**Kick-off: take-out robot for 200 to 260 t injection presses**

Our press customers mould thin-wall parts that must leave the open mould fast and be set down beside the press. We need a three-axis take-out robot that stands on the fixed platen. We plan 60 a year. Processes and suppliers are open.

**Motion**
- Strokes: 1,400 mm across the press, 500 mm along the mould opening, 900 mm vertical; speeds 3, 2 and 6 m/s.
- Payload: 5 kg, tool and part together, centre of gravity up to 30 mm in front of the tool's mounting face.
- With a 2 kg tool, 600 mm down and up again within 0.4 s.
- The tool turns between upright and facing down within 0.4 s.
- One cycle every 10 s, round the clock. Repeatability 0.5 mm.

**Fit**
- Platen top: six M16 holes, three rows 110 mm apart across the press, 170 mm between the pair in each row. The platen's mould face lies 150 mm in front of the pattern's centre.
- Parts lie 450 to 750 mm in front of that face, and down to 750 mm below the platen's top.
- Existing tools bolt on with four M6 at 40 x 30 mm and two 6 mm dowels 44 mm apart. They need two vacuum circuits.
- Above the platen's top we have 1,600 mm of headroom. Plan area: 2,700 mm across the press by 1,700 mm. Mass: 320 kg at most.

**Supply and surroundings**
- 220 V single phase, 3.2 kW; compressed air at 6 bar.
- Moulding hall at up to 40 °C, with dust.
- Signals to the press follow EUROMAP 12. The press may close only when the arm is clear.
- The arm must not drop when power fails.

The designer's answer:

## What the dive and the overhang demand

The mould waits for the vertical axis, so that axis gets the most power. Everything it carries hangs up to a metre in front of the platen bolts, so each kilogram there loads the other two axes and the frame.

Estimated moving masses, to be weighed:

| Group | kg |
|---|---|
| Traverse carriage with two drives | 32 |
| Kick frame | 19 |
| Kick carriage with lift drive | 21 |
| First arm stage | 10 |
| Ram and wrist | 5 |
| Payload | 5 |

The traverse therefore moves 92 kg and the kick 41 kg.

## Choices that fix the layout

| Question | Chosen | Loses, and why |
|---|---|---|
| 900 mm stroke under 1,600 mm | Two stages; the ram moves twice as far as the first | One-piece ram: its guide ends 775 mm above the platen, so the raised ram would reach 775 + 900 = 1,675 mm |
| Traverse at 3 m/s | Fixed toothed belt, motor on the carriage | Ball screw of 20 mm lead: 9,000 rpm over almost 2 m |
| Traverse beam | Closed tube 250 x 100 x 6 | The same wall slit open is about 380 times softer in twist |
| Kick frame | Two beams with the arm between them | One such beam sags twice as far, and the arm beside it twists it |
| Wrist | Air cylinder, link and crank | A servo axis adds mass at the tool for only two positions |

## Holding a load a metre out

With the traverse at its far end, the carriage is 605 mm past the last beam bolts. The kick frame and arm twist the tube with about 480 N m. Twist = 480,000 x 605 / (80,000 x 18.7 million) = 0.19 mrad, or 0.2 mm at one metre.

The kick beams are aluminium, 40 x 84 mm, with a middle web. At full reach 402 N acts about 775 mm from the saddle. Sag = 402 x 775³ / (3 x 69,000 x 2.33 million) = 0.4 mm. The dive adds about 1,000 N, 830 mm out, and another 1.2 mm while the arm accelerates upward. Stress at the saddle is about 20 MPa, so stiffness governs here.

During a dive the two rear traverse blocks are pulled upward with roughly 3.5 kN each. The carriage is 22 mm plate, thickened to 30 mm by a rib, which carries this load past the belt idlers' windows.

## Three servo axes

| Axis | Motor, gearbox, output | Force rated / peak | Motor speed |
|---|---|---|---|
| Traverse | 750 W, 7:1, 28-tooth 8M pulley | 447 / 1,343 N | 5,600 rpm |
| Kick | 750 W, 4:1, 32-tooth 5M pulley | 358 / 1,074 N | 3,000 rpm |
| Lift, first stage | 1.5 kW, 5:1, module 2 pinion, 36 teeth | 633 / 1,847 N | 4,000 rpm |

**Traverse.** 1,343 N / 92 kg gives 14.6 m/s², a little less with the rotor, so a ramp takes about 0.22 s if the motor holds its peak torque up to full speed. Four ramps in 10 s load the motor with 7.2 x √(0.88/10) = 2.1 N m, against 2.4 rated. The belt's two runs pull at least 1,343 N on a gearbox shaft rated for 3 kN; the belt's pretension has yet to be added.

**Lift.** The pinion feels the ram and payload fourfold. With 2 kg that is 10 + 4 x 7 = 38 kg, and the weight is 235 N. Upward acceleration is (1,847 - 235) / 38 = 42 m/s² at the stage and 85 m/s² at the tool. With peak torque up to full speed, down and up over 600 mm takes about 0.33 s; I expect 0.35 s with the rotor's inertia. Even at full acceleration, two full dives with 5 kg in each cycle would load the motor with about 4.2 N m, against 4.8 rated.

The motor's brake holds 8 x 5 / 0.036 = 1,110 N at the rack, against 294 N of weight. A rack drives the first stage, and a doubling belt around that stage drives the ram. If the belt parts, a catch on the ram lands on a buffer.

## The wrist limits heavy tools

The 40 mm cylinder pushes with 754 N at 6 bar. The link's line passes the pivot at 14.2 mm, so that holds an upright tool with 10.7 N m. A 2 kg tool, 52 mm from the pivot, needs 2 x (85 + 9.8) x 0.052 = 9.9 N m. That is too close for estimated masses and a full 6 bar: before release the dive, and its braking on a stop, must be slowed to suit the pressure measured at the cylinder; 0.4 s needs only about 60 m/s². A 5 kg tool there allows only about 31 m/s², so above 2 kg the controller keeps the acceleration to 30 m/s². That holds for braking on a stop too, since full current would give 2 x (1,847 - 294) / 50 = 62 m/s²; from 6 m/s the lift then halts in 0.2 s. Adjustable screws end the swing both ways, inside the cylinder's cushions.

## Pieces at 60 a year

This volume suits laser cutting, bending and milling from stock. Only the long hollow sections justify dies.

| Pieces | Material | Process and what it asks |
|---|---|---|
| Pedestal, tube, rail pads | S235 | Laser-cut, rolled or sawn, and welded; ground or milled afterwards, since welding distorts |
| Hood, cabinet, end caps, trays | DC01, 1.5 and 2 mm | Laser-cut and bent; sides welded on |
| Motor cover, arm cover, chain riser | 5052-H32 | Laser-cut and bent; light, because they move |
| Kick beams, first stage, ram | 6063-T6 | Extruded; rail seats milled |
| Carriages, mounts, stops, fork, tool plate | 6061-T6 | Milled from plate or block, with cutter radii in the pockets |
| Clevis, link | C45 | Milled and reamed |
| Idlers; sleeves | 6061-T6; 42CrMo4 | Turned |
| Relay and sensor boards | FR4 | Etched and placed |

Rails, blocks, servo drives, gearboxes, belts, rack, energy chains, valves and control gear are bought. Each rail is pushed against one wall of its milled seat, so no rail is straightened by eye.

## Leads that follow three axes

The cabinet hangs on the pedestal end of the beam, opposite the carriage's overhang. Cables and air pass through chains bent at radii of 87, 83 and 52 mm. The thickest cable in the first two is 10 mm, so it bends at 8.3 diameters at the tightest. The third chain brings four 6 mm tubes and the wrist's switch cable into the hollow ram.

## Stopping, and telling the press

On a stop the drives brake; 0.5 s later torque is off and the lift's brake is on. The air stays on, since dumping it would end the vacuum and the wrist's hold: the part could drop and the tool swing. The three double solenoid valves keep their places without power, so a tool that is turning ends its turn and stays there. For service, a hand valve on the cabinet vents the air and takes a padlock. "Mould area free" passes contacts that only the raised ram's switch or the switch beside the press can close.

## Assembly and service

Dowel and bolt the beam to the pedestal, then fit rails, belt and traverse carriage. Add the kick frame. Build the kick carriage and first stage at the bench, where the rack's backlash can be set from below. Then come ram, wrist, chains, cabinet and covers. The hood lifts off over its cables once the beacon is unplugged, and the cabinet has a door and a removable end. A hand pump oils the traverse blocks; the others are greased.

If the doubling belt parts, the ram can fall up to 465 mm before its catch lands with 98 N x 0.465 m = 46 J, for which catch and buffer are still to be calculated. So before anyone reaches under the arm, a hardened 10 mm pin goes through a block on the kick carriage into the side of the raised ram. The pin hangs by 100 mm of steel wire on a plug at the cabinet, which closes both stop channels. The wire can't reach the arm, so the plug must be pulled first, and that keeps the drives off. Ram, wrist and payload would bend the pin with 98 N x 97 mm / 98 mm³ = 97 MPa, and with about four times that if they drop 1 mm onto it. Pin and plug are loose parts; the model shows the block, the bores and the socket.

## Check against the brief

The model below does not yet have the longer end stops, the non-return valve and the air reserve asked for here, and they hold up its release.

| Target | Verdict |
|---|---|
| Strokes 1,400 / 500 / 900 mm | Met, with 1,490 / 520 / 940 between buffers |
| Speeds 3 / 2 / 6 m/s | Reached by calculation; the traverse motor is near its 6,000 rpm limit; to be tested |
| 5 kg payload | Not shown yet: at 30 m/s² it needs 10.3 of the wrist's 10.7 N m, so this limit too must follow the measured pressure |
| 600 mm down and up in 0.4 s | 0.35 s estimated at full acceleration, up to 0.4 s once slowed to suit the wrist; to be tested |
| Turn in 0.4 s | 0.35 s intended; to be tested |
| 10 s cycle | Motors within rating by calculation; heating to be tested. Round the clock means 3.2 million cycles a year: the life of guides, belts and kick beams must be worked out |
| 0.5 mm repeatability | To be tested; the kick frame must settle after each dive |
| Parts 450 to 750 mm out, 750 mm down | Met: 377 to 877 mm, 835 mm |
| Platen and tool holes, vacuum circuits | Met: 18 mm holes at 110 x 170 mm; M6 at 40 x 30 mm, dowel holes 44 mm apart; two ejectors |
| Headroom 1,600 mm | Met: about 1,400 mm |
| Plan 2,700 x 1,700 mm | Met: about 2,450 x 1,540 mm; longer end stops may add 250 x 160 mm at most |
| 320 kg | 275 kg estimated; to be weighed |
| 220 V, 3.2 kW; 6 bar | Air to be measured at the wrist; power to be tested: two traverse runs, two full dives and four kick moves take about 0.8 + 1.2 + 0.3 = 2.3 kJ in 10 s, or 0.23 kW; with 0.1 kW for controls and 0.3 kW of loss that averages about 0.6 kW. A dive alone peaks at 1,847 N x 3 m/s = 5.5 kW for about 0.1 s, above the 3.2 kW; the buyer has yet to say whether the supply bears it, or the lift amplifier needs added capacitors |
| 40 °C, dust | Filtered fan; 300 W of loss and up to 230 W from the braking resistors would warm 135 m³/h by 12 K, and the filter cuts that flow; to be compared with the amplifiers' limit before release, and tested |
| EUROMAP 12, arm-clear signal | Contacts and socket provided, and a 5 m lead to the press's EUROMAP 12 socket is to be packed with each robot (not in the model yet); to be tested with the press |
| No drop without power | Met by the brake: 1,110 N against 294 N |

Three weak spots stay open; the first two are needs still missed:
- The traverse buffers suit homing speed only. At 3 m/s the carriage carries 414 J, about 20 kN over a 20 mm buffer. Travel limits in the controller prevent that while they work. In case they fail, the end stops themselves must absorb the 414 J plus the motor's push, which may lengthen the beam. Even over 100 mm that is 414 / 0.1 + 1,343 = 5.5 kN. The absorbers' stroke, their hold on the tube, the sideways load on the kick frame and the cabinet's place have to be worked out together. The 20 mm buffers of kick and lift suit homing speed only, too, against 82 and 225 J at full speed; they need more stroke as well.
- If the hall's air fails, part and tool lose their hold; the pressure switch then stops the robot. A non-return valve and an air reserve must be added.
- Traverse and kick have no holding brake; their amplifiers stop them. How far they coast without mains must be calculated; if they reach a stop, they need motors with brakes.

design.py (build123d, millimetres) builds the pieces and their assembly, and ends with product, the parts list, where each made piece names the folder of its shop programs. Its other words: bodies: what moves as one, the first standing still; joins: how the copies of a body hold; joints: a tree, each at 0 in the pose drawn; stops: copies that meet at the end of a range; loops: pins that close a linkage; couples: gears, screws, belts and cables; cables: drawn only; order: each copy with the way it comes from, and how far; show: about six seconds of the product at work; stands: false if it is held, hung or bolted down; mounted: what a wall, door or bench holds; edge: stands at a table's edge; part_of: the larger machine; yearly: how many are made in a year; spec: the ratings, loads, sizes and flows of such a product; drives: what moves each axis; tools: tool points with their payload. Part 1 of 6:

FILE: design.py
"""High-speed take-out robot for an injection moulding press: traverse, kick, telescopic arm, wrist flip."""

import math
from collections import defaultdict, namedtuple
from contextlib import contextmanager

from build123d import *


# Pairs are (from, to) along an axis of the robot; a third number at a corner of an outline is its radius.
X, Y, Z = Vector(1, 0, 0), Vector(0, 1, 0), Vector(0, 0, 1)


def around(middle, size):
    return (middle - size / 2, middle + size / 2)


def mid(pair):
    return (pair[0] + pair[1]) / 2


def wider(pair, by):
    return (pair[0] - by, pair[1] + by)


def grid(xs, ys, zs):
    return [Vector(x, y, z) for x in xs for y in ys for z in zs]


TRAVERSE = (-10, 1480)  # working stroke 1,400, from 15 on
KICK = (-325, 195)  # working stroke 500
LIFT = (-465, 5)  # of the first stage; the ram goes twice as far: working stroke 900
FLIP = 90

# ---- Standard parts
G_EIGHTH = 9.73  # ISO 228
PITCH = {3: 0.5, 4: 0.7, 5: 0.8, 6: 1, 8: 1.25, 10: 1.5, 12: 1.75, 16: 2, G_EIGHTH: 0.907}
CLEAR = {3: 3.4, 4: 4.5, 5: 5.5, 6: 6.6, 8: 9, 10: 11, 12: 13.5, 16: 18}
SINK = {4: 8, 5: 10, 6: 11, 8: 15}  # counterbores
CAP_HEAD = {3: (5.5, 2.5), 4: (7, 3), 5: (8.5, 4), 6: (10, 5), 8: (13, 6), 10: (16, 8), 12: (18, 10), 16: (24, 14)}  # ISO 4762: head, key
BUTTON_HEAD = {3: (5.7, 2), 4: (7.6, 2.5), 5: (9.5, 3), 6: (10.5, 4), 8: (14, 5), 10: (17.5, 6)}  # ISO 7380: head, key
Guide = namedtuple("Guide", "size rail_w rail_h waist screw hole head sink height gap width length steel along across deep rail_kg_m block_g")
GUIDE_25 = Guide(25, 23, 22, 16.6, 6, 7, 11, 9, 40, 5.5, 48, 84, 58, 35, 35, 8, 3.21, 510)  # ISO 12090 profile rails
GUIDE_20 = Guide(20, 20, 17.5, 14.6, 5, 6, 9.5, 8.5, 30, 4.6, 44, 77.5, 50.5, 36, 32, 6, 2.21, 300)
GUIDE_15 = Guide(15, 15, 15, 11, 4, 4.5, 7.5, 5.3, 28, 4.3, 34, 61.4, 39.4, 26, 26, 5, 1.45, 180)
RAIL_PITCH = 60
Belt = namedtuple("Belt", "pitch width back land depth root tip groove groove_l groove_deep teeth")
HTD_8 = Belt(8, 30, 1.55, 0.7, 3.1, 5.2, 2.6, 6, 33.2, 3.4, 28)  # ISO 13050 8M, and the teeth of its pulley
HTD_5 = Belt(5, 25, 1.2, 0.6, 2, 3, 1.6, 3.5, 27, 2.2, 32)  # ISO 13050 5M
R_8, R_5 = (b.pitch * b.teeth / (2 * math.pi) for b in (HTD_8, HTD_5))  # pitch radii
MODULE, PRESSURE_ANGLE, PINION_TEETH, BACKLASH, PINION_HUB = 2, 20, 36, 0.08, 44  # ISO 53 rack and pinion of the lift
R_PINION, TOOTH_PITCH, RACK, RACK_TEETH = MODULE * PINION_TEETH / 2, math.pi * MODULE, (20, 20), 82
BEARING = (15, 20.4, 32, 9)  # 6002: bore, inner ring, outside, width
BEARING_PRESS, PIN_PRESS, SLIP = 0.02, 0.03, 0.02  # a hole is so much under what is pressed in; play of a push fit
DOWEL = (8, 20)  # ISO 2338; half of it stands out
LOCKING_NUT, CLINCH = {3: (5.5, 2.4, 4), 4: (7, 3.2, 5)}, (5.4, 0.9, 7.9, 2)  # ISO 10511: flats, hexagon, height; clinch nut M4: shank, body
Motor = namedtuple("Motor", "flange pilot circle screw length rotor rated peak")
MOTOR_750 = Motor(80, 70, 90, 6, 120, 44, 2.4, 7.2)
MOTOR_1500 = Motor(100, 95, 115, 8, 165, 50, 4.8, 14)  # with its brake
MOTOR_SHAFT, MOTOR_FLANGE_T, ENCODER_L, PLUG_OUT = (19, 35), 10, 26, 12
GEAR_D, GEAR_BODY, GEAR_L, GEAR_PILOT, GEAR_CIRCLE = 80, 62, 100, 60, 70  # planetary gearbox, frame 80
GEAR_SHAFT, GEAR_COLLAR, GEAR_END = 20, 17, 45
KEY, KEY_SUNK = (6, 25), 3.5  # DIN 6885
GEAR_KEY, MOTOR_KEY = (GEAR_SHAFT / 2 - KEY_SUNK, 0, 31), (MOTOR_SHAFT[0] / 2 - KEY_SUNK, 0, 20)
RATIO, EFFICIENCY = {"traverse": 7, "kick": 4, "lift": 5}, 0.95  # the traverse motor feels 15 times its rotor's inertia, the kick motor 10
MOUNT_T, BELT_OFF = 12, 23  # every belt's middle lies this far from its drive's mounting plate
PULLEY_W, PULLEY_RECESS = 36, (26, 7.5)
IDLER_W, BACK_IDLER_D, IDLER_FLANGE, IDLER_BORE = 34, 100, (54, 3), 28  # 100 is the least for the back of a steel-cord 8M belt
LOOP_IDLER_D = round(2 * (R_5 - HTD_5.land - HTD_5.depth), 1)
SLEEVE_COLLAR, SLEEVE_BORE = (20, BELT_OFF - IDLER_W / 2), 10.5
SLEEVE_L = BELT_OFF + IDLER_W / 2 + 0.1
BELT_BITE = 0.15  # the taut belt's back is pressed in so far by its idlers
IDLER_RISE = HTD_8.back + BACK_IDLER_D / 2 - BELT_BITE
IDLER_SPREAD = R_8 + IDLER_RISE  # from an omega drive's pulley to each idler, along the belt
BUFFER_L, BUFFER_STUD = 20, 18
SWITCH, SWITCH_HOLES, SWITCH_GAP = (18, 36), (22, 31), 2.5  # inductive switch: square, length; its screws from the nose; half its range, and each flag slides past
SHEET, PANEL, BRACKET_T = 1.5, 2, 4
SEAT_DEEP, SEAT_PLAY = 2, 0.05  # grooves that locate upright plates and rails
RAIL_ROOM, RAIL_RUN_OUT = 2, 6  # a rail lies against one wall of its milled seat, and so far from the other and from its ends

# ---- Pedestal
FOOT, FACING = (380, 210, 19.5), 0.5  # foot and flange lose so much when they are ground
FOOT_BOLTS = grid((-110, 0, 110), (-85, 85), FOOT[2:])  # M16, to suit the platen
LEVELLING_SCREWS, EARTH_SCREW = [Vector(side * 152, side * -85, FOOT[2]) for side in (1, -1)], (FOOT[0] / 2, -38, FOOT[2] / 2)
LEVELLING_L = 25
PEDESTAL_W, SIDE_T, STRIP_T = 130, 8, 6
FLANGE_X, FLANGE_W, FLANGE_Z = (-145, 815), 240, (337.5, 352)
FLANGE_WINDOW = ((-90, 740), 80)
BACK_LINE = [(-152, FOOT[2]), (-112, 175, 520), (-141, FLANGE_Z[0])]
BELLY_LINE = [(180, FOOT[2]), (180, 155, 155), (787, 268)]
BEAM_BOLTS = grid([-120 + 300 * k for k in range(4)], (-100, 100), (FLANGE_Z[0],))
BEAM_DOWELS = [Vector(30, -100, FLANGE_Z[0]), Vector(630, 100, FLANGE_Z[0])]  # a round and a diamond pin
BEAM_DOWEL, DIAMOND_LAND = (10, 20), 3
NUT_BAR = ((-140, 800), 25, 15)

# ---- Traverse beam
BEAM_X, BEAM_W, BEAM_Z, BEAM_WALL, BEAM_R = (-305, 1700), 250, (FLANGE_Z[1], 452), 6, 12
RAIL_Y, PAD_W, PAD_Z, RAIL_Z, TRAVERSE_RAIL = (-90, 90), 40, (BEAM_Z[1], 463), 460, (-300, 1620)
PAD_BAR, END_PLATE_T, END_WELD = 12, 10, 4
END_PLATE_X = (BEAM_X[0] - END_PLATE_T, BEAM_X[0])
BOSS, BOSS_AT = (36, 12), [Vector(-275, 48, BEAM_Z[1]), Vector(900, -48, BEAM_Z[1])]  # for two M12 eye bolts; a third sling, on the kick frame's tip, holds the robot level
BEAM_CAP = [(1652, PAD_Z[1] + SHEET), (1768, PAD_Z[1] + SHEET, 22), (1730, 336, 14), (1652, 336)]
BEAM_CAP_SCREWS = grid((1680,), RAIL_Y, (PAD_Z[1] + SHEET,))
BEAM_CAP_PLAY, BEAM_CAP_NOTCH, CAP_PLAY = 1.5, (BEAM_X[1] + 1, around(0, 136)), 0.5  # over the EN 10219 tube, which may be 1.5 wider; over milled faces
TRAY_X, TRAY_Y, TRAY_Z = (-320, 1650), (131, 241), (290, 318)
BRACKET_X, BRACKET_W, BRACKET_TOP = [-230 + 606 * k for k in range(4)], 40, 425
BRACKET_BOLT_Z, WELD_PLAY = (380, 410), 4  # the brackets' holes are so much longer than wide
TRAVERSE_BELT_Z = 482
CLAMP_W, CLAMP_L, CLAMP_CAP_T, CLAMP_TEETH, CLAMP_SCREWS = 52, 66, 6, 8, ((-24, 0, 24), around(0, 42))  # length and teeth of a standard 8M clamp plate
CLAMP_TAIL, CLAMP_SLOTS, SLOT_TRAVEL = 55, (44, around(0, 28)), 8
CLAMP_X = (1615 - 232 * HTD_8.pitch, 1615)
JACK, JACK_SCREWS, JACK_GAP = (14, 36, 12), around(0, 22), 8
JACK_THREAD = 25  # a jack screw draws its clamp or slide to the end of the slots
JACK_X = CLAMP_X[1] + CLAMP_TAIL + JACK_GAP + JACK[0] / 2
STOP_W, STOP_POST, STOP_TOE, STOP_HEEL, STOP_SCREWS, STOP_Y = 28, (20, 62), (-42, 28), (50, 12), (-33, -16), 50  # its screws stand ahead of the post
STOP_PAD, STOP_PAD_X, STOP_PAD_T = (30, 20), (-46, 62), 10  # flat bar, with a step behind the stop's heel
HOME_Y, ZONE_Y, SWITCH_NOSE_Z = -56, 56, 482  # lanes of the home and limit switch, and of the switch that reports the arm outside the press
FLAG_H = SWITCH_NOSE_Z - SWITCH_GAP - PANEL - BEAM_Z[1]
FLAG_FACE, FLAG_W, FLAG_SCREWS = (-14, 42), 16, (-44, -30)
FLAG_LINE = [(-50, 0), (FLAG_FACE[0], 0, 4), (FLAG_FACE[0], FLAG_H, 2), (FLAG_FACE[1], FLAG_H)]
ZONE_LINE, ZONE_X = [(ZONE_Y - 26, 0), (ZONE_Y - 8, 0, 4), (ZONE_Y - 8, FLAG_H, 2), (ZONE_Y + 8, FLAG_H)], (400, 1290)
ZONE_SCREWS = grid(wider(ZONE_X, -20) + wider(ZONE_X, -300), (ZONE_Y - 19,), BEAM_Z[1:])

# ---- Traverse carriage, which the hood hides
SLED_X, SLED_Y, SLED_Z = (-191, 131.5), (-151, 300), (RAIL_Z + GUIDE_25.height, 522)
SLED_NOTCH = (60, 128)  # the corner that the chain passes
SLED_BLOCK_X, SLED_SINK = (-140, 80), 9
SEAT_Z = SLED_Z[1] - SEAT_DEEP
SLED_RIB_Y, SLED_RIB_Z, HUB_SLOT_W = (-62, 46), (SLED_Z[1], 530), 24  # the rib takes the kick frame's overhang past the idlers' windows to the rear blocks
OMEGA_X, OMEGA_Z = -19, 665
OMEGA_WINDOW = ((29, 139), around(0, 41))  # one for each idler, from the pulley outward
TRAVERSE_MOUNT_Y = (BELT_OFF, BELT_OFF + MOUNT_T)
TRAVERSE_MOUNT = [(108, SEAT_Z), (108, 552, 6), (45, 712, 12)]  # half, about the pulley
TRAVERSE_MOUNT_SCREWS = grid([OMEGA_X + d for d in (-100, -30, 30, 100)], (mid(TRAVERSE_MOUNT_Y),), (SLED_Z[0],))
TRAVERSE_IDLERS = grid(around(OMEGA_X, 2 * IDLER_SPREAD), (BELT_OFF,), (TRAVERSE_BELT_Z + IDLER_RISE,))
STOP_Z = BEAM_Z[1] + STOP_PAD_T
STOP_AT = [((SLED_X[0] + TRAVERSE[0] - BUFFER_L, -STOP_Y, STOP_Z), 180), ((SLED_X[1] + TRAVERSE[1] + BUFFER_L, STOP_Y, STOP_Z), 0)]
STOP_BUFFER_Z = mid(SLED_Z) - STOP_Z
FIRST_SEEN = (14, 1420)  # where the switch begins to cover each flag, outside the working stroke
FLAG_AT = [(SLED_X[1] + FIRST_SEEN[0] - FLAG_FACE[1], HOME_Y, BEAM_Z[1]), (SLED_X[1] + SWITCH[0] + FIRST_SEEN[1] - FLAG_FACE[0], HOME_Y, BEAM_Z[1])]
HOOD_X, HOOD_Y, HOOD_TOP, HOOD_R = wider(SLED_X, 0.1), (-130, 306), 792, 165
HOOD_SCREW_Y = ((-100, 140, 280), (-100, 100))  # far side, near side
SLOT, SLOT_COLUMNS, SLOT_ROWS = (86, 6), [-47 + 135 * k for k in range(3)], [697 - 15.5 * k for k in range(8)]
HOOD_GROMMET, HOOD_INLET, INLET_TOP = (62, HOOD_Y[0], 642), (HOOD_X[0], -40, 640), 660
BEACON_AT, BEACON_D, BEACON_FLANGE, BEACON_H, BEACON_LEAD = (33, -20, HOOD_TOP), 52, (76, 5), (59, 132, 141), 12
BEACON_SCREWS = [Vector(32, 0, 0).rotate(Axis.Z, 45 + 90 * k) for k in range(4)]
PUMP_AT, PUMP_BASE, PUMP_SCREWS, OIL_Z = (SLED_X[0], 210, mid(SLED_Z)), (74, 20, 3), around(0, 60), 488
IO_BOARD, IO_BOARD_AT, IO_SOCKETS = (110, 70), (-115, 255, SLED_Z[1]), [(34 - 17 * k, 24) for k in range(5)]
BOARD_T, BOARD_INSET, STANDOFF_H = 1.6, 5, 10

# ---- Kick frame
KICK_X, KICK_Y, KICK_Z, KICK_W = (-117, 95), (-1120, -34), (SEAT_Z, 604), 40  # far and near beam
KICK_WALL, KICK_TOP, KICK_WEB = 6, 10, (554, 566)
FRAME_X = wider(KICK_X, KICK_W / 2)
KICK_RAIL_Z, SLING_AT = KICK_Z[1] - SEAT_DEEP, (KICK_X[1], -1100, KICK_Z[1])
KICK_BOLT_Y, PRESSURE_PLATE, KICK_RAIL = (-90, -50), (70, 12), (-1075, -200)
SADDLE_Y, SADDLE_LEG, SADDLE_TOP, SADDLE_SCREW_X = (SLED_Y[0], SLED_Y[0] + 20), 12, 616, (-75, 53)
TIE_Y = (KICK_Y[0] - 15, KICK_Y[0])
TIE_SCREWS = grid([x + d for x in KICK_X for d in (-10, 10)], (TIE_Y[0],), (mid(KICK_WEB),))
KICK_CAP = [(-1121, 517), (-1176, 517, 14), (-1204, KICK_Z[1] + SHEET, 28), (-1121, KICK_Z[1] + SHEET)]
KICK_CAP_SCREWS = grid(around(mid(KICK_X), 150), (-1128,), (KICK_Z[1] + SHEET,))
KICK_MOUNT_X = (FRAME_X[0] - MOUNT_T, FRAME_X[0])
KICK_BELT_X, KICK_BELT_Y, KICK_BELT_Z = KICK_MOUNT_X[0] - BELT_OFF, (-1040, 90), 568
KICK_MOUNT = (96, 612)
KICK_MOUNT_SCREWS = grid((mid(KICK_MOUNT_X),), around(KICK_BELT_Y[1], 78), (SLED_Z[0],))
SLIDE_Y, SLIDE_H, SLIDE_SCREW_Y = (-1080, -962), 40, (-1005, -978)
KICK_JACK_Y = SLIDE_Y[0] - JACK_GAP - JACK[0] / 2
KICK_STOP, KICK_STOP_HEEL, KICK_STOP_SCREWS, KICK_STOP_DOWEL, KICK_SWITCH_AT = (26, 48), (40, 18), (9, around(0, 17)), 30, 20  # bolted through to the beam's web
KICK_TRAY_X, KICK_TRAY_Y, KICK_TRAY_TOP = (-265, -201), (-1110, -160), 545
TRAY_ARM_Y, TRAY_ARM_W = (-1060, -640, -220), 30
TRAY_ARM_BOLTS = around(KICK_X[0], 16)

# ---- Kick carriage
ARM_X = -30
DECK_X, DECK_Y = (-193, 119), (-735, -410)
DECK_Z = (KICK_RAIL_Z + GUIDE_20.height, 648)
DECK_BLOCK_Y, DECK_FORK, BLOCK_SINK = (-690, -455), (-94, 63), 5.5
KICK_STOP_AT = [((KICK_X[0], DECK_Y[0] + KICK[0] - BUFFER_L, KICK_Z[1]), -90), ((KICK_X[0], DECK_Y[1] + KICK[1] + BUFFER_L, KICK_Z[1]), 90)]
KICK_BUFFER_Z, KICK_SWITCH_NOSE = mid(DECK_Z) - KICK_Z[1], DECK_Z[1] - SWITCH_GAP
KICK_FLAG, KICK_FLAG_SCREWS = (-28, 40), (-22, -8)  # from the carriage's edge outward; it reaches its switch 1 past the working stroke
KICK_FLAG_AT = [((FRAME_X[0] - SWITCH[0] / 2 - 1, y, DECK_Z[1]), angle) for y, angle in zip(DECK_Y, (-90, 90))]
GRIP, GRIP_TEETH, GRIP_SCREWS = (68, 42, 6), 13, ((-25, 0, 25), around(0, 33))  # toothed plates of the 5M belts
HANGER_Y, BLOCK_SCREWS = KICK_BELT_Y[1] - 133 * HTD_5.pitch, around(0, 18)
RAM_X, RAM_Y, RAM_Z, RAM_R = around(ARM_X, 44), (-697, -665), (276, 1130), 4
RAM_WALLS, RAM_RAIL_Y, STAGE_RAIL_Y = (8, 3, 8), RAM_Y[1] - SEAT_DEEP, -587  # sides, front, back
STAGE_X, STAGE_Y = around(ARM_X, 40), (RAM_RAIL_Y + GUIDE_15.height, STAGE_RAIL_Y + SEAT_DEEP)
STAGE_WALLS, STAGE_WEB = (3, 5.5, 10), (-618, -608)
UPRIGHT_Y = (STAGE_RAIL_Y + GUIDE_20.height, -541)
ARM_Z, END_T, END_BLOCK_H, TENSION_BLOCK_H = (340, 1326), 10, 44, 74
STAGE_Z = (ARM_Z[0] + END_T + END_BLOCK_H, ARM_Z[1] - END_T - TENSION_BLOCK_H)
UPRIGHT_X, UPRIGHT_NECK, UPRIGHT_SHOULDER = (-53, 45), -31, (2, 785)
LIFT_BUFFER_X = mid((UPRIGHT_X[0], UPRIGHT_NECK))
UPRIGHT_Z = (ARM_Z[0] + END_T + LIFT[1] + BUFFER_L, ARM_Z[1] - END_T + LIFT[0] - BUFFER_L)
STAGE_BLOCK_Z, RAM_BLOCK_Z, STAGE_RAIL, RAM_RAIL = (442, 736), (440, 600), (STAGE_Z[0] + 3, STAGE_Z[1]), (300, 1120)
UPRIGHT_SCREWS, UPRIGHT_DOWELS = (grid(xs, UPRIGHT_Y[k:k + 1], (mid(DECK_Z),)) for k, xs in enumerate(((-30, -4, 22), (-43, 36))))
BRACE_X, BRACE_SINK = around(ARM_X, 16), 8.5  # under the carriage, behind the upright
BRACE = [(UPRIGHT_Y[1], DECK_Z[0]), (UPRIGHT_Y[1], 440), (-525, 440, 4), (-436, 618, 4), (-436, DECK_Z[0])]
BRACE_SCREWS, BRACE_TOP_SCREWS = grid((ARM_X,), UPRIGHT_Y[:1], (500, 548, 596)), grid((ARM_X,), (-512, -481, -450), DECK_Z[1:])
LEAD_HOLE = (-13.5, UPRIGHT_Y[1] + SWITCH[0] / 2, DECK_Z[1])
DOG, DOG_AT = (16, 60), (-80, UPRIGHT_Y[1] + SWITCH[0] / 2)  # steel posts on the first stage's end plates
LIFT_SWITCH_NOSE, LIFT_SWITCH_Z = DOG_AT[0] + DOG[0] / 2 + SWITCH_GAP, (405, 795)  # home, and the lower limit, which the dog reaches 2 past the working stroke
CHEEK_X, CHEEK_Z = (UPRIGHT_X[1], UPRIGHT_X[1] + 12), (392, 755)
CHEEK = [(-664, CHEEK_Z[0], 4), (UPRIGHT_Y[1], CHEEK_Z[0]), (UPRIGHT_Y[1], DECK_Z[1]), (-488, DECK_Z[1]), (-488, CHEEK_Z[1], 4), (-625, CHEEK_Z[1], 4), (-625, 615, 12), (-696, 590, 12), (-696, 520, 20)]
CHEEK_SCREWS = grid((CHEEK_X[1],), (mid(UPRIGHT_Y),), (420, 495, 685, 735))
CHEEK_FOOT_SCREWS = grid((mid(CHEEK_X),), (-524, -502), (DECK_Z[0],))
LIFT_PINION, LIFT_MOUNT_X = (-540, 736), (-114, -99)
LIFT_MOUNT_Y, LIFT_MOUNT_Z = around(LIFT_PINION[0], 117), (DECK_Z[1] - SEAT_DEEP, 812)
LIFT_MOUNT_SCREWS = grid((mid(LIFT_MOUNT_X),), (-588, -545, -505), (DECK_Z[0],))
LIFT_MOUNT_HOLE = 7  # ISO 273 coarse: the mount slides along its seat to set the pinion's backlash
MOTOR_COVER_X, MOTOR_COVER_Z, MOTOR_COVER_R = (-379, -103), (680, 838), 28
MOTOR_COVER_SCREWS = (-109, (700, 770))
KICK_ARM_Y, KICK_ARM_TOP = (DECK_Y[0], -688), 688
KICK_ARM_SCREWS = grid((DECK_X[0] - BRACKET_T,), (-725, -698), (mid(DECK_Z),))
POST_W, POST_TOP, POST_FOOT = 36, 730, -190
MANIFOLD_AT, MANIFOLD, MANIFOLD_SCREWS = (-2, -455, DECK_Z[1]), (100, 60, 20), around(0, 90)
EJECTOR_AT, EJECTOR, EJECTOR_SCREWS = grid((82,), (-560, -517), (DECK_Z[1],)), (30, 38, 42), around(0, 26)
SHUT_OFF_AT, SHUT_OFF_H = (-112, -655, DECK_Z[1]), (44, 40)
LOCK_AT, LOCK_BLOCK, LOCK_SCREWS = (KICK_X[1], -688, DECK_Z[1]), (20, 60, 24), around(0, 40)  # stands between the screws of a rail block
LOCK_Z, LOCK_BORES = DECK_Z[1] + LOCK_BLOCK[2] / 2, (10.2, 11)  # in the block and in the raised ram, for a loose pin 10 x 123, which is not drawn

# ---- Telescopic arm
COVER_X, COVER_Y, COVER_LIP = (6.5, 40), (-680, -600), 16  # the falling run of the arm chain slides on the lip
END_PLATE = [(-76, -649, 8), (4, -649, 5), (4, COVER_Y[0] + SHEET, 2), (COVER_X[1] - SHEET, COVER_Y[0] + SHEET, 3), (COVER_X[1] - SHEET, -606, 4), (UPRIGHT_NECK, -570, 8),
             (UPRIGHT_NECK, -538, 4), (-60, -538, 8), (-72, -522, 6), (-92, -522, 6)]
END_BLOCK_Y, END_SCREW_X = (END_PLATE[0][1], STAGE_Y[1]), around(ARM_X, 20)
COVER_SCREW_Y, COVER_SCREW_X = (-658, -622), 16
RACK_END = LIFT_MOUNT_X[1] + BELT_OFF + PULLEY_W / 2  # the pinion's outer face
RACK_X, RACK_Y = (RACK_END - RACK[0], RACK_END), LIFT_PINION[0] - R_PINION - RACK[1] + MODULE
RACK_Z = (LIFT_PINION[1] - 4 * TOOTH_PITCH, LIFT_PINION[1] + (RACK_TEETH - 4) * TOOTH_PITCH)
LEDGE_T, LEDGE_SHOULDER, RACK_SCREWS = 8, 3, around(0, 470) + around(0, 282) + around(0, 94)  # the first stage's ledge for the rack
DOUBLER_X, DOUBLER_Y, DOUBLER_TEETH, DOUBLER_LOW = STAGE_X[1] + BELT_OFF, -638, 389, ARM_Z[0] + 38
DOUBLER_Z = (DOUBLER_LOW, DOUBLER_LOW + (DOUBLER_TEETH - HTD_5.teeth) * HTD_5.pitch / 2)
TAKE_UP_X, TAKE_UP_Y, TAKE_UP_Z = (STAGE_X[1] - 15, STAGE_X[1]), (END_BLOCK_Y[0], END_BLOCK_Y[0] + 30), (DOUBLER_Z[1] - 12, DOUBLER_Z[1] + 38)  # the upper idler's slide
TAKE_UP, TAKE_UP_LOCKS, DRAW_SCREW_AT = (-14, 6), grid(STAGE_X[:1], (-627,), [DOUBLER_Z[1] + d for d in (16, 30)]), (mid(TAKE_UP_X), -641)  # down to lay the belt on, up to tighten it
WASHER_6 = (6.4, 12, 1.6)  # ISO 7089
ANCHOR_Z, RAM_CLAMP_Z = DOUBLER_Z[0] + 65 * HTD_5.pitch, DOUBLER_Z[0] + 134 * HTD_5.pitch
RAM_CLAMP_T, RAM_CLAMP_FOOT, RAM_CLAMP_SCREW_Y = 12, (8, -694), -687.5
RAM_BUFFER_AT, CATCH_Z = (-63, -637), ARM_Z[0] + END_T + BUFFER_L - LIFT[0]  # the ram's own stop, which also catches it if its belt parts
CATCH_X, CATCH_SCREWS = (RAM_X[0] - 16, RAM_X[0]), grid(RAM_X[:1], (-683,), [CATCH_Z + d for d in (10, 40, 70)])
CATCH = [(-694, CATCH_Z, 3), (-627, CATCH_Z, 3), (-627, CATCH_Z + 14, 4), (-670, CATCH_Z + 80, 4), (-694, CATCH_Z + 80, 3)]
RAM_FLAG_AT = (RAM_X[0], -683, DECK_Z[1] + SWITCH[0] / 2)  # its switch sees it only while the ram itself is up
RAM_SWITCH_AT = (RAM_X[0] - FLAG_H - PANEL - SWITCH_GAP, RAM_FLAG_AT[1], DECK_Z[1])
RISER_Z, RISER_BACK, RISER_SCREW_Z = (1085, 1296), -667, (1097, 1118)
RISER_HOLE_Z, RISER_HOLES = (1260, 1226, 1192), (11, 15)
RAM_OUTLET = (-683.5, 312, 20)

# ---- Wrist
WRIST_Y = mid(RAM_Y)
SOCKET, SOCKET_Z, SOCKET_PLAY, SOCKET_SINK_Z, SOCKET_SCREWS = (60, 58), (262, 292), 0.3, 268, around(ARM_X, 13)
CYLINDER, CYLINDER_L, CYLINDER_HOLES, CYLINDER_PORT = 54.5, 75, around(0, 38), 8.2  # ISO 21287, 40 x 30
ROD_D, ROD_IN, PULL = 12, 7, 686  # N at 6 bar
FORK_X, FORK_Y, FORK_TOP = around(ARM_X, CYLINDER), around(WRIST_Y, CYLINDER), SOCKET_Z[0] - CYLINDER_L
PIVOT, PIVOT_D, PIVOT_L, PIVOT_HEAD, PIN_PLAY = (-690, 62), 10, 58, (16, 3), 0.03  # the mean play of H7/f7
CLIP, CLIP_THROAT, CLIP_GROOVE = (8, 16, 1), 6.8, (CYLINDER + 0.1, CYLINDER + 1.15)  # DIN 6799
FORK_HEAD, FORK_GAP, FORK_BORE, FORK_FRONT, FORK_LAND, FORK_NOSE = 14, 31, 32, -697, -670, 11
FORK_FOOT = PIVOT[1] - FORK_NOSE
FORK = [(FORK_Y[1], FORK_TOP), (FORK_Y[0], FORK_TOP), (FORK_Y[0], 170, 10), (FORK_FRONT, 155, 10), (FORK_FRONT, 82, 10), (PIVOT[0] - FORK_NOSE, 70, 20),
        (PIVOT[0] - FORK_NOSE, FORK_FOOT, FORK_NOSE), (-682, FORK_FOOT, FORK_NOSE), (FORK_LAND, 76, 6), (FORK_LAND, 92, 20), (FORK_Y[1], 160, 80)]
# The piston rod turns the tool plate by a link and a crank pin, which swings from 40 degrees below the level to 50 above
CRANK, CRANK_DOWN, LINK_L = 20, 40, 76
CRANK_PIN = (PIVOT[0] + CRANK * math.cos(math.radians(CRANK_DOWN)), PIVOT[1] - CRANK * math.sin(math.radians(CRANK_DOWN)))
ROD_PIN = (WRIST_Y, CRANK_PIN[1] + math.sqrt(LINK_L ** 2 - (CRANK_PIN[0] - WRIST_Y) ** 2))
LINK_W, LINK_EYE, LINK_WAIST, LINK_BLEND, LINK_GAP, LINK_PIN, LINK_PIN_SEAT = 14, 18, 12, 8, 14.4, (8, 30), 7.94  # the f7 pins are pressed into holes of a 5/16 inch reamer
PIN_LOCK = (4, 10)  # ISO 4026: it locks the crank pin; the rod's pin is captive between the fork's legs
CLEVIS, CLEVIS_HEAD, CLEVIS_PIN = (26, 16, 34), 8, 26
CLEVIS_TOP = ROD_PIN[1] + CLEVIS_PIN
ROD_OUT = FORK_TOP - CLEVIS_TOP  # 28 of the 30 mm of stroke are used, so stop screws end the swing both ways, inside the cylinder's air cushions
PIVOT_BUSH, LINK_BUSH, BUSH_PRESS, SIDE_PLAY = (PIVOT_D, 14, 8), (LINK_PIN[0], 12, 12), 0.03, 0.1  # ISO 2795, in H7 seats; the pivot's bushes stand proud and take the side load
TOOL_W, TOOL_Y, TOOL_Z, HEEL_END, HEEL_TOP, HEEL_R = 58, (-712, -704), (33, 97), -664, 41, 5
TOOL_HOLES, TOOL_DOWELS, TOOL_DOWEL_D = (around(ARM_X, 40), around(mid(TOOL_Z), 30)), around(ARM_X, 44), 6 + SLIP
LUG_W, LUG_SLOT_Y = FORK_GAP - 0.4, -698  # the lug stands between the fork's legs, and the link in its slot
TOOL_PLATE = [(TOOL_Y[0], TOOL_Z[1], 1), (TOOL_Y[0], TOOL_Z[0], 2), (HEEL_END, TOOL_Z[0], 1), (HEEL_END, 52, 10), (-683, 75, 12), (TOOL_Y[1], 82, 6.5), (TOOL_Y[1], TOOL_Z[1], 1)]
STOP_SCREW, STOP_HEAD, STOP_NUT = (5, 12), (8, 3.5), (8, 2.5)  # ISO 4017 and ISO 4026, each locked by an ISO 4035 nut
UPRIGHT_STOP_Z, LEVEL_STOP_ARM = 91, 20  # two bolts in the fork's legs set the plate upright; two set screws in its heel meet the fork's land, and set it level
COUPLER_X, COUPLER_Z, COUPLER_FOOT_T = (FORK_X[1], FORK_X[1] + 18), (208, 236), 5  # the block where the tool's two vacuum tubes plug in
COUPLER_BLOCK = [(22, COUPLER_Z[1], 2), (22, COUPLER_Z[0] - 2, 6), (13, 173, 4)]  # half, about the cylinder's middle
COUPLER_Y, COUPLER_SCREW_Y, COUPLER_SCREW_Z, FEED_DEEP = around(WRIST_Y, 22), around(WRIST_Y, 16), 179, 10

# ---- Energy chains: the bend of a link, pins of the fixed and the moving end, the way the chain leaves, the side that it bends to
Chain = namedtuple("Chain", "name pitch height width wall bend links fixed moving heading inward screws")
CHAIN_FOOT = 0.5
TRAVERSE_CHAIN = Chain("Traverse chain", 54, 44, 96, 3.5, 36, 23, Vector(770, mid(TRAY_Y), TRAY_Z[0] + PANEL + 22 + CHAIN_FOOT), Vector(95, mid(TRAY_Y), SLED_Z[1] + 22 + CHAIN_FOOT), X, Z, [(50, -25), (50, 25)])
KICK_CHAIN = Chain("Kick chain", 43, 38, 56, 3, 30, 15, Vector(mid(KICK_TRAY_X), -745, KICK_Z[0] + PANEL + 19 + CHAIN_FOOT), Vector(mid(KICK_TRAY_X), -750, KICK_ARM_TOP + 19 + CHAIN_FOOT), -Y, Z, [(45, -12), (45, 12)])
ARM_CHAIN = Chain("Arm chain", 34, 25, 32, 2.5, 38, 23, Vector(-143.5, -680, 745), Vector(RAM_X[0] + 12.5 + CHAIN_FOOT, -680, 1290), Z, X, [(30, 0), (64, 0)])
CHAIN_PLAY = 0.25

# ---- Control cabinet
CABINET_X, CABINET_Y, CABINET_Z, CABINET_LIP = (-650, -325), (-300, 260), (160, 655), 24
HANG_PLATE, RIB, RIB_Y, RIB_Z = (224, 295), (25, 10), (-66, 66), wider(CABINET_Z, -10)
HANG_BOLTS, HANG_LOWER = (grid((CABINET_X[1] - PANEL,), RIB_Y, zs) for zs in (around(mid(BEAM_Z), 50), (315,)))
LID_SCREWS = grid((CABINET_X[0] - PANEL,), around(mid(CABINET_Y), 500) + (mid(CABINET_Y),), wider(CABINET_Z, -16))
DOOR_X, DOOR_Z, DOOR_LAP, SEAL, SEAL_GAP = (CABINET_X[0] + 3, CABINET_X[1] - 12), (200, 650), 22, (10, 3), 2
DOOR_Y = (CABINET_Y[0] - SEAL_GAP - PANEL, CABINET_Y[0] - SEAL_GAP)
HINGE, HINGE_PIN, HINGE_REACH, DOOR_OPEN = (10, 30), (5.5, 14), 5.5, 100  # weld-on, each half
HINGE_AT = grid((DOOR_X[1] + HINGE_REACH,), (CABINET_Y[0] - HINGE_REACH,), wider(DOOR_Z, -70))
KEYHOLE, BOW, BOW_AT = (9, 10), (120, 10, 35), (CABINET_X[0] - PANEL, mid(CABINET_Y), 450)
LID_STUD, DOOR_STUD = (CABINET_X[0] - PANEL, -240, 560), (-385, DOOR_Y[0], 560)  # for their earth leads
HANDLE_AT, HANDLE, LATCH_RISE, LATCH_SQUARE, LATCH_CAM = (-600, DOOR_Y[0], 410), (30, 156), 50, 8, (34, 16, 3)
LATCH_AT, LATCH_DEEP = Vector(HANDLE_AT) + Z * LATCH_RISE, 2 * PANEL + SEAL_GAP  # from the door's face to where the cam bears
CHASSIS_X, CHASSIS_Y, CHASSIS_Z = (CABINET_X[1] - 20 - BRACKET_T, CABINET_X[1] - 20), (-285, 245), (335, 630)
CHASSIS_POSTS = grid((CABINET_X[1],), (-275, 10, 235), (345, 620))
POST_D = 7.1  # self-clinching standoff M5
Unit = namedtuple("Unit", "y z width height depth")
UNITS = {"Traverse drive": Unit(55, 520, 50, 160, 170), "Kick drive": Unit(115, 520, 50, 160, 170), "Lift drive": Unit(188, 520, 76, 160, 180), "Motion controller": Unit(-65, 535, 110, 130, 45),
         "Power supply": Unit(-200, 530, 97, 129, 30), "Breaker": Unit(-245, 390, 36, 70, 70), "Mains filter": Unit(-195, 390, 50, 70, 40), "Contactor": Unit(-140, 390, 45, 70, 85),
         "Second contactor": Unit(-92, 390, 45, 70, 85), "Safety relay": Unit(-42, 390, 45, 70, 110), "Stop relay": Unit(27, 390, 23, 70, 110)}
EAR, EAR_T, EARTH_STUD = 14, 2, (CHASSIS_X[0], -270, 470)
RELAY_BOARD, RELAY_BOARD_AT, RELAY_SOCKETS = (170, 76), (CHASSIS_X[0], 135, 387), [(66, 33), (-23, 31), (-22, -33), (60, -33)]  # 24 V, controller, to and from the press
RESISTOR_AT, RESISTOR = grid((-520, -440), (70,), (CABINET_Z[0] + PANEL,)), Unit(0, 0, 60, 190, 30)
FAN_AT, FAN, FAN_HUB, FAN_HOLES = (-586, CABINET_Y[1] - PANEL, 530), (120, 25), 42, around(0, 105)
FAN_SLOTS, FILTER, FILTER_EAR = [9 * k for k in range(-5, 6)], (94, 104, 10), 2
STOP_BUTTON_AT, REGULATOR_AT, REGULATOR_SCREWS = (-590, CABINET_Y[1], 260), (-470, CABINET_Y[1], 420), grid(around(0, 56), (18,), (0,))
DUMP_VALVE_AT = (-370, CABINET_Y[1], 420)
MAIN_SWITCH_AT, MAIN_SWITCH, MAIN_SWITCH_BODY, MAIN_SWITCH_HOLES = (-400, CABINET_Y[1], 240), (64, 6), (58, 48), around(0, 48)
Socket = namedtuple("Socket", "at flange front cut_out screw across along")
PRESS_SOCKET = Socket((CABINET_X[1], -262, 258), (43, 80, 4), (43, 60, 24), (35, 52), 4, around(0, 32), around(0, 70))  # EN 175301-801, size 6 B
SERVICE_SOCKET = Socket((CABINET_X[1], 85, 244), (12.5, 69.4, 1), (8.2, 55.4, 7), (11.4, 59.1), 3, (0,), around(0, 63.5))  # IEC 60807-3, D-sub 37
GLANDS = [("Pendant socket", 25, -205, 243), ("Mains gland", 25, -205, 192), ("Spare gland", 25, -30, 200), ("Signal gland", 16, -155, 192), ("Signal gland", 16, -110, 180), ("Lock socket", 25, -30, 242)]
CABINET_OUTLET = (CABINET_X[1], mid(TRAY_Y), 308)
OUTLET, INLET_W, GROMMET_D, MAINS_D = (100, 26), 64, 16, 11


# ================================================================ Features

PLANES = {"X": (Plane.YZ, X), "Y": (Plane.XZ, Y), "Z": (Plane.XY, Z)}
BASE = (Align.CENTER, Align.CENTER, Align.MIN)


def about(origin):
    """Inside it, sizes are given as they lie in the robot, and this point is the piece's origin."""
    return Locations(-Vector(origin))


def spot(point, way=Z, across=None):
    """A place whose z points that way, and its x across."""
    return Location(Plane(point, x_dir=across, z_dir=way))


def block(x, y, z, mode=Mode.ADD):
    with Locations((mid(x), mid(y), mid(z))):
        Box(abs(x[1] - x[0]), abs(y[1] - y[0]), abs(z[1] - z[0]), mode=mode)


def outline(corners):
    """A sketch through corners (u, v) or (u, v, radius)."""
    turns = []
    for before, corner, after in zip(corners[-1:] + corners[:-1], corners, corners[1:] + corners[:1]):
        at, radius = Vector(corner[:2]), corner[2] if len(corner) > 2 else 0
        back, on = (Vector(before[:2]) - at).normalized(), (Vector(after[:2]) - at).normalized()
        half = math.radians(back.get_angle(on)) / 2
        reach = radius / math.tan(half)
        turns.append([at + back * reach, at + (back + on).normalized() * (radius / math.sin(half) - radius), at + on * reach] if radius else [at])
    with BuildSketch() as sketch:
        with BuildLine():
            for turn, following in zip(turns, turns[1:] + turns[:1]):
                if len(turn) == 3:
                    ThreePointArc(*turn)
                if (following[0] - turn[-1]).length > 1e-6:
                    Line(turn[-1], following[0])
        make_face()
    return sketch.face()


def panel(u, v, radius=0):
    return outline([(u[0], v[0], radius), (u[1], v[0], radius), (u[1], v[1], radius), (u[0], v[1], radius)])


def slot(u, v):
    return panel(u, v, min(abs(u[1] - u[0]), abs(v[1] - v[0])) / 2)


def folded(line, thickness):
    """The section of a bent sheet: the metal lies left of the line, whose corners carry their radii."""
    ways = [(Vector(b[:2]) - Vector(a[:2])).normalized() for a, b in zip(line, line[1:])]
    other = []
    for corner, came, goes in zip(line, ways[:1] + ways, ways + ways[-1:]):
        at = Vector(corner[:2]) + Z.cross(came + goes) * (thickness / (1 + came.dot(goes)))
        other.append((at.X, at.Y, corner[2] - math.copysign(thickness, came.cross(goes).Z)) if len(corner) > 2 else (at.X, at.Y))
    return outline(list(line) + other[::-1])


def prism(axis, sketch, span, mode=Mode.ADD):
    """Extrudes a sketch along an axis. Its u and v are y, z along X; x, z along Y; x, y along Z."""
    plane, way = PLANES[axis]
    add(extrude(Pos(way * min(span)) * (plane * sketch), amount=abs(span[1] - span[0]), dir=way, mode=Mode.PRIVATE), mode=mode)


def turned(corners, mode=Mode.ADD):
    """Revolves corners (radius, z) about z."""
    add(revolve(Plane.XZ * outline(corners), Axis.Z, mode=Mode.PRIVATE), mode=mode)


def pegs(points, way, d, length, mode=Mode.ADD):
    with Locations(*[spot(p, way) for p in points]):
        Cylinder(d / 2, length, align=BASE, mode=mode)


def holes(points, way, d, depth):
    pegs(points, way, d, depth, Mode.SUBTRACT)


def tapped(points, way, m, depth):
    """Blind threads; the tap drill goes three pitches deeper."""
    holes(points, way, m, depth)
    holes(points, way, m - PITCH[m], depth + 3 * PITCH[m])


def counterbored(points, way, m, through, sink):
    holes(points, way, CLEAR[m], through)
    holes(points, way, SINK[m], sink)


def seat(point, way, d, depth):
    """A bore with a lead-in of 0.5 x 45 degrees."""
    holes([point], way, d, depth)
    with Locations(spot(point, way)):
        Cone(d / 2 + 0.5, d / 2, 0.5, align=BASE, mode=Mode.SUBTRACT)


def dowel_holes(points, way, dowel, fit):
    """Blind, for half of the dowel."""
    holes(points, way, round(dowel[0] + fit, 2), dowel[1] / 2 + 2)


def rail_seat(guide, span, side=1):
    """Along u; its datum wall lies at -v, or with side -1 at +v."""
    return panel(wider(span, RAIL_RUN_OUT), sorted(side * v for v in (-guide.rail_w / 2, guide.rail_w / 2 + RAIL_ROOM)), RAIL_RUN_OUT - 0.5)


def moved(points, by):
    return [Vector(p) + by for p in points]


def placed(place, points):
    return [(place * Pos(p)).position for p in points]


def turned_at(point, angle):
    return Location(point, (0, 0, angle))


def rail_holes(span):
    count = int((span[1] - span[0] - 16) // RAIL_PITCH) + 1
    return [mid(span) + RAIL_PITCH * (k - (count - 1) / 2) for k in range(count)]


def square(circle):
    """Four holes on a bolt circle about z."""
    return grid(*[around(0, circle / math.sqrt(2))] * 2, (0,))


def board_holes(size, z=0):
    """At the corners, and on a long board half way along too."""
    return grid(around(0, size[0] - 2 * BOARD_INSET) + (0,) * (size[0] > 150), around(0, size[1] - 2 * BOARD_INSET), (z,))


def unit_ears(unit):
    return grid((0,), around(0, unit.height + EAR), (0,))


def chain_end(chain, moving):
    """The place of a chain's end: x runs from its pin into the bracket, z from the mounting face into the chain."""
    return spot(chain.moving if moving else chain.fixed, chain.inward, -chain.heading)


def chain_screws(chain, moving):
    """Where the end's screws enter the face that carries it."""
    return placed(chain_end(chain, moving), [(along, across, -chain.height / 2 - CHAIN_FOOT) for along, across in chain.screws])


# Hole patterns that two pieces share
TRAVERSE_RAIL_SCREWS = grid(rail_holes(TRAVERSE_RAIL), RAIL_Y, BEAM_Z[1:])
CLAMP_AT = [turned_at((x, 0, BEAM_Z[1]), angle) for x, angle in zip(CLAMP_X, (180, 0))]
CLAMP_H = TRAVERSE_BELT_Z - HTD_8.land - BEAM_Z[1]
CLAMP_BOLT_X = (CLAMP_SLOTS[0] + SLOT_TRAVEL / 2, CLAMP_SLOTS[0])  # the clamp without a jack hangs on its screws by the ends of its slots
CLAMP_BOLTS = [p for place, x in zip(CLAMP_AT, CLAMP_BOLT_X) for p in placed(place, grid((x,), CLAMP_SLOTS[1], (0,)))]
JACK_BOLTS = grid((JACK_X,), JACK_SCREWS, (BEAM_Z[1],))
STOP_BOLTS = [p for at in STOP_AT for p in placed(turned_at(*at), grid(STOP_SCREWS, (0,), (0,)))]
FLAG_BOLTS = [Vector(at) + X * x for at in FLAG_AT for x in FLAG_SCREWS] + ZONE_SCREWS
BRACKET_BOLTS = grid(BRACKET_X, (BEAM_W / 2,), BRACKET_BOLT_Z)
SLED_BLOCK_SCREWS = grid([x + d for x in SLED_BLOCK_X for d in around(0, GUIDE_25.along)], [y + d for y in RAIL_Y for d in around(0, GUIDE_25.across)], (SLED_Z[1],))
TRAVERSE_SWITCH_SCREWS = [grid((x,), (y,), [SWITCH_NOSE_Z + d for d in SWITCH_HOLES]) for x, y in zip(SLED_X, (ZONE_Y, HOME_Y))]
HOOD_SCREWS = [grid((x,), ys, (mid(SLED_Z),)) for x, ys in zip(SLED_X, HOOD_SCREW_Y)]
PUMP_BOLTS = grid((SLED_X[0],), [PUMP_AT[1] + d for d in PUMP_SCREWS], (PUMP_AT[2],))
SADDLE_SCREWS = grid(SADDLE_SCREW_X, (mid(SADDLE_Y),), (SLED_Z[1],))
KICK_STOP_BOLTS = [p for at in KICK_STOP_AT for p in placed(turned_at(*at), grid(KICK_STOP_SCREWS[:1], KICK_STOP_SCREWS[1], (0,)))]
KICK_STOP_DOWELS = [(turned_at(*at) * Pos(X * KICK_STOP_DOWEL)).position for at in KICK_STOP_AT]
KICK_FLAG_BOLTS = [p for at in KICK_FLAG_AT for p in placed(turned_at(*at), grid(KICK_FLAG_SCREWS, (0,), (0,)))]
SLIDE_BOLTS = grid((FRAME_X[0],), SLIDE_SCREW_Y, (mid(KICK_WEB),))
KICK_JACK_BOLTS = grid((FRAME_X[0],), (KICK_JACK_Y,), [mid(KICK_WEB) + d for d in JACK_SCREWS])
DECK_BLOCK_SCREWS = grid([x + d for x in KICK_X for d in around(0, GUIDE_20.across)], [y + d for y in DECK_BLOCK_Y for d in around(0, GUIDE_20.along)], (DECK_Z[1],))
HANGER_BOLTS = grid([KICK_BELT_X + d for d in BLOCK_SCREWS], (HANGER_Y,), (DECK_Z[1],))
HANGER_H = DECK_Z[0] - (KICK_BELT_Z + R_5 + HTD_5.back)
ANCHOR_BOLTS = grid([DOUBLER_X + d for d in BLOCK_SCREWS], (UPRIGHT_Y[1],), (ANCHOR_Z,))
ANCHOR_H = UPRIGHT_Y[0] - (DOUBLER_Y + R_5 + HTD_5.back)
STAGE_BLOCK_SCREWS = grid(around(ARM_X, GUIDE_20.across), (UPRIGHT_Y[1],), [z + d for z in STAGE_BLOCK_Z for d in around(0, GUIDE_20.along)])
RAM_BLOCK_SCREWS = grid(around(ARM_X, GUIDE_15.across), (STAGE_Y[0],), [z + d for z in RAM_BLOCK_Z for d in around(0, GUIDE_15.along)])
LIFT_SWITCH_SCREWS = grid([LIFT_SWITCH_NOSE + d for d in SWITCH_HOLES], UPRIGHT_Y[1:], LIFT_SWITCH_Z)
POST_X = ARM_CHAIN.fixed.X - ARM_CHAIN.height / 2 - CHAIN_FOOT
POST_BOLTS = grid((POST_FOOT + 10,), around(ARM_CHAIN.fixed.Y, 18), (DECK_Z[1],))
MANIFOLD_BOLTS = [Vector(MANIFOLD_AT) + X * d for d in MANIFOLD_SCREWS]
LOCK_BOLTS = [Vector(LOCK_AT) + Y * d for d in LOCK_SCREWS]
EJECTOR_BOLTS = [at + Y * d for at in EJECTOR_AT for d in EJECTOR_SCREWS]
RACK_BOLTS = grid((mid(RACK_X),), (RACK_Y - LEDGE_T,), [mid(RACK_Z) + d for d in RACK_SCREWS])
RACK_DOWEL = Vector(mid(RACK_X), RACK_Y - LEDGE_T, mid(RACK_Z))
RAM_FLAG_PLACE, RAM_SWITCH_PLACE = spot(RAM_FLAG_AT, -X, Z), spot(RAM_SWITCH_AT, Z, -X)
RAM_FLAG_BOLTS = placed(RAM_FLAG_PLACE, grid(FLAG_SCREWS, (0,), (0,)))
RAM_CLAMP_Y = DOUBLER_Y - R_5 - HTD_5.back
RAM_CLAMP_BOLTS = grid((RAM_X[1],), (RAM_CLAMP_SCREW_Y,), around(RAM_CLAMP_Z, 48))
SOCKET_SCREW_Z = mid((RAM_Z[0], SOCKET_Z[1]))
SOCKET_BACK_SCREWS, SOCKET_SIDE_SCREW = grid(SOCKET_SCREWS, RAM_Y[1:], (SOCKET_SCREW_Z,)), Vector(RAM_X[0], WRIST_Y, SOCKET_SCREW_Z)
CYLINDER_SCREWS = grid([ARM_X + d for d in CYLINDER_HOLES], [WRIST_Y + d for d in CYLINDER_HOLES], (0,))
LEG_X = around(ARM_X, (FORK_GAP + CYLINDER) / 2)
UPRIGHT_STOPS, LEVEL_STOPS = grid(LEG_X, (FORK_FRONT,), (UPRIGHT_STOP_Z,)), grid(LEG_X, (PIVOT[0] + LEVEL_STOP_ARM,), TOOL_Z[:1])
PIN_LOCK_AT = Vector(ARM_X + (LINK_GAP + LUG_W) / 4, CRANK_PIN[0], TOOL_Z[0])
COUPLER_SCREWS = grid(COUPLER_X[:1], COUPLER_SCREW_Y, (COUPLER_SCREW_Z,))

COUPLER_PORTS, FEED_PORTS = grid(COUPLER_X[1:], COUPLER_Y, (mid(COUPLER_Z),)), grid((COUPLER_X[1] - FEED_DEEP,), COUPLER_Y, COUPLER_Z[1:])
UNIT_AT = {name: spot((CHASSIS_X[0], unit.y, unit.z), -X, -Y) for name, unit in UNITS.items()}
RELAY_BOARD_PLACE = spot(RELAY_BOARD_AT, -X, -Y)
FAN_SCREWS = grid([FAN_AT[0] + d for d in FAN_HOLES], (FAN_AT[1],), [FAN_AT[2] + d for d in FAN_HOLES])
REGULATOR_PLACE, DUMP_VALVE_PLACE, MAIN_SWITCH_PLACE = (spot(at, Y, -X) for at in (REGULATOR_AT, DUMP_VALVE_AT, MAIN_SWITCH_AT))
REGULATOR_BOLTS = placed(REGULATOR_PLACE, REGULATOR_SCREWS) + placed(DUMP_VALVE_PLACE, REGULATOR_SCREWS)
MAIN_SWITCH_SCREWS = grid(MAIN_SWITCH_HOLES, MAIN_SWITCH_HOLES, (0,))
BOW_SCREWS = [Vector(BOW_AT) + Y * d for d in around(0, BOW[0])]
RESISTOR_SCREWS = [at + ear for at in RESISTOR_AT for ear in unit_ears(RESISTOR)]
HANDLE_SCREWS = [Vector(HANDLE_AT) + Z * d for d in around(0, HANDLE[1] - 14)]
SOCKET_BOLTS = {socket: moved(grid((0,), socket.across, socket.along), Vector(socket.at)) for socket in (PRESS_SOCKET, SERVICE_SOCKET)}


# ================================================================ Pieces that the shop makes

CUT = Mode.SUBTRACT
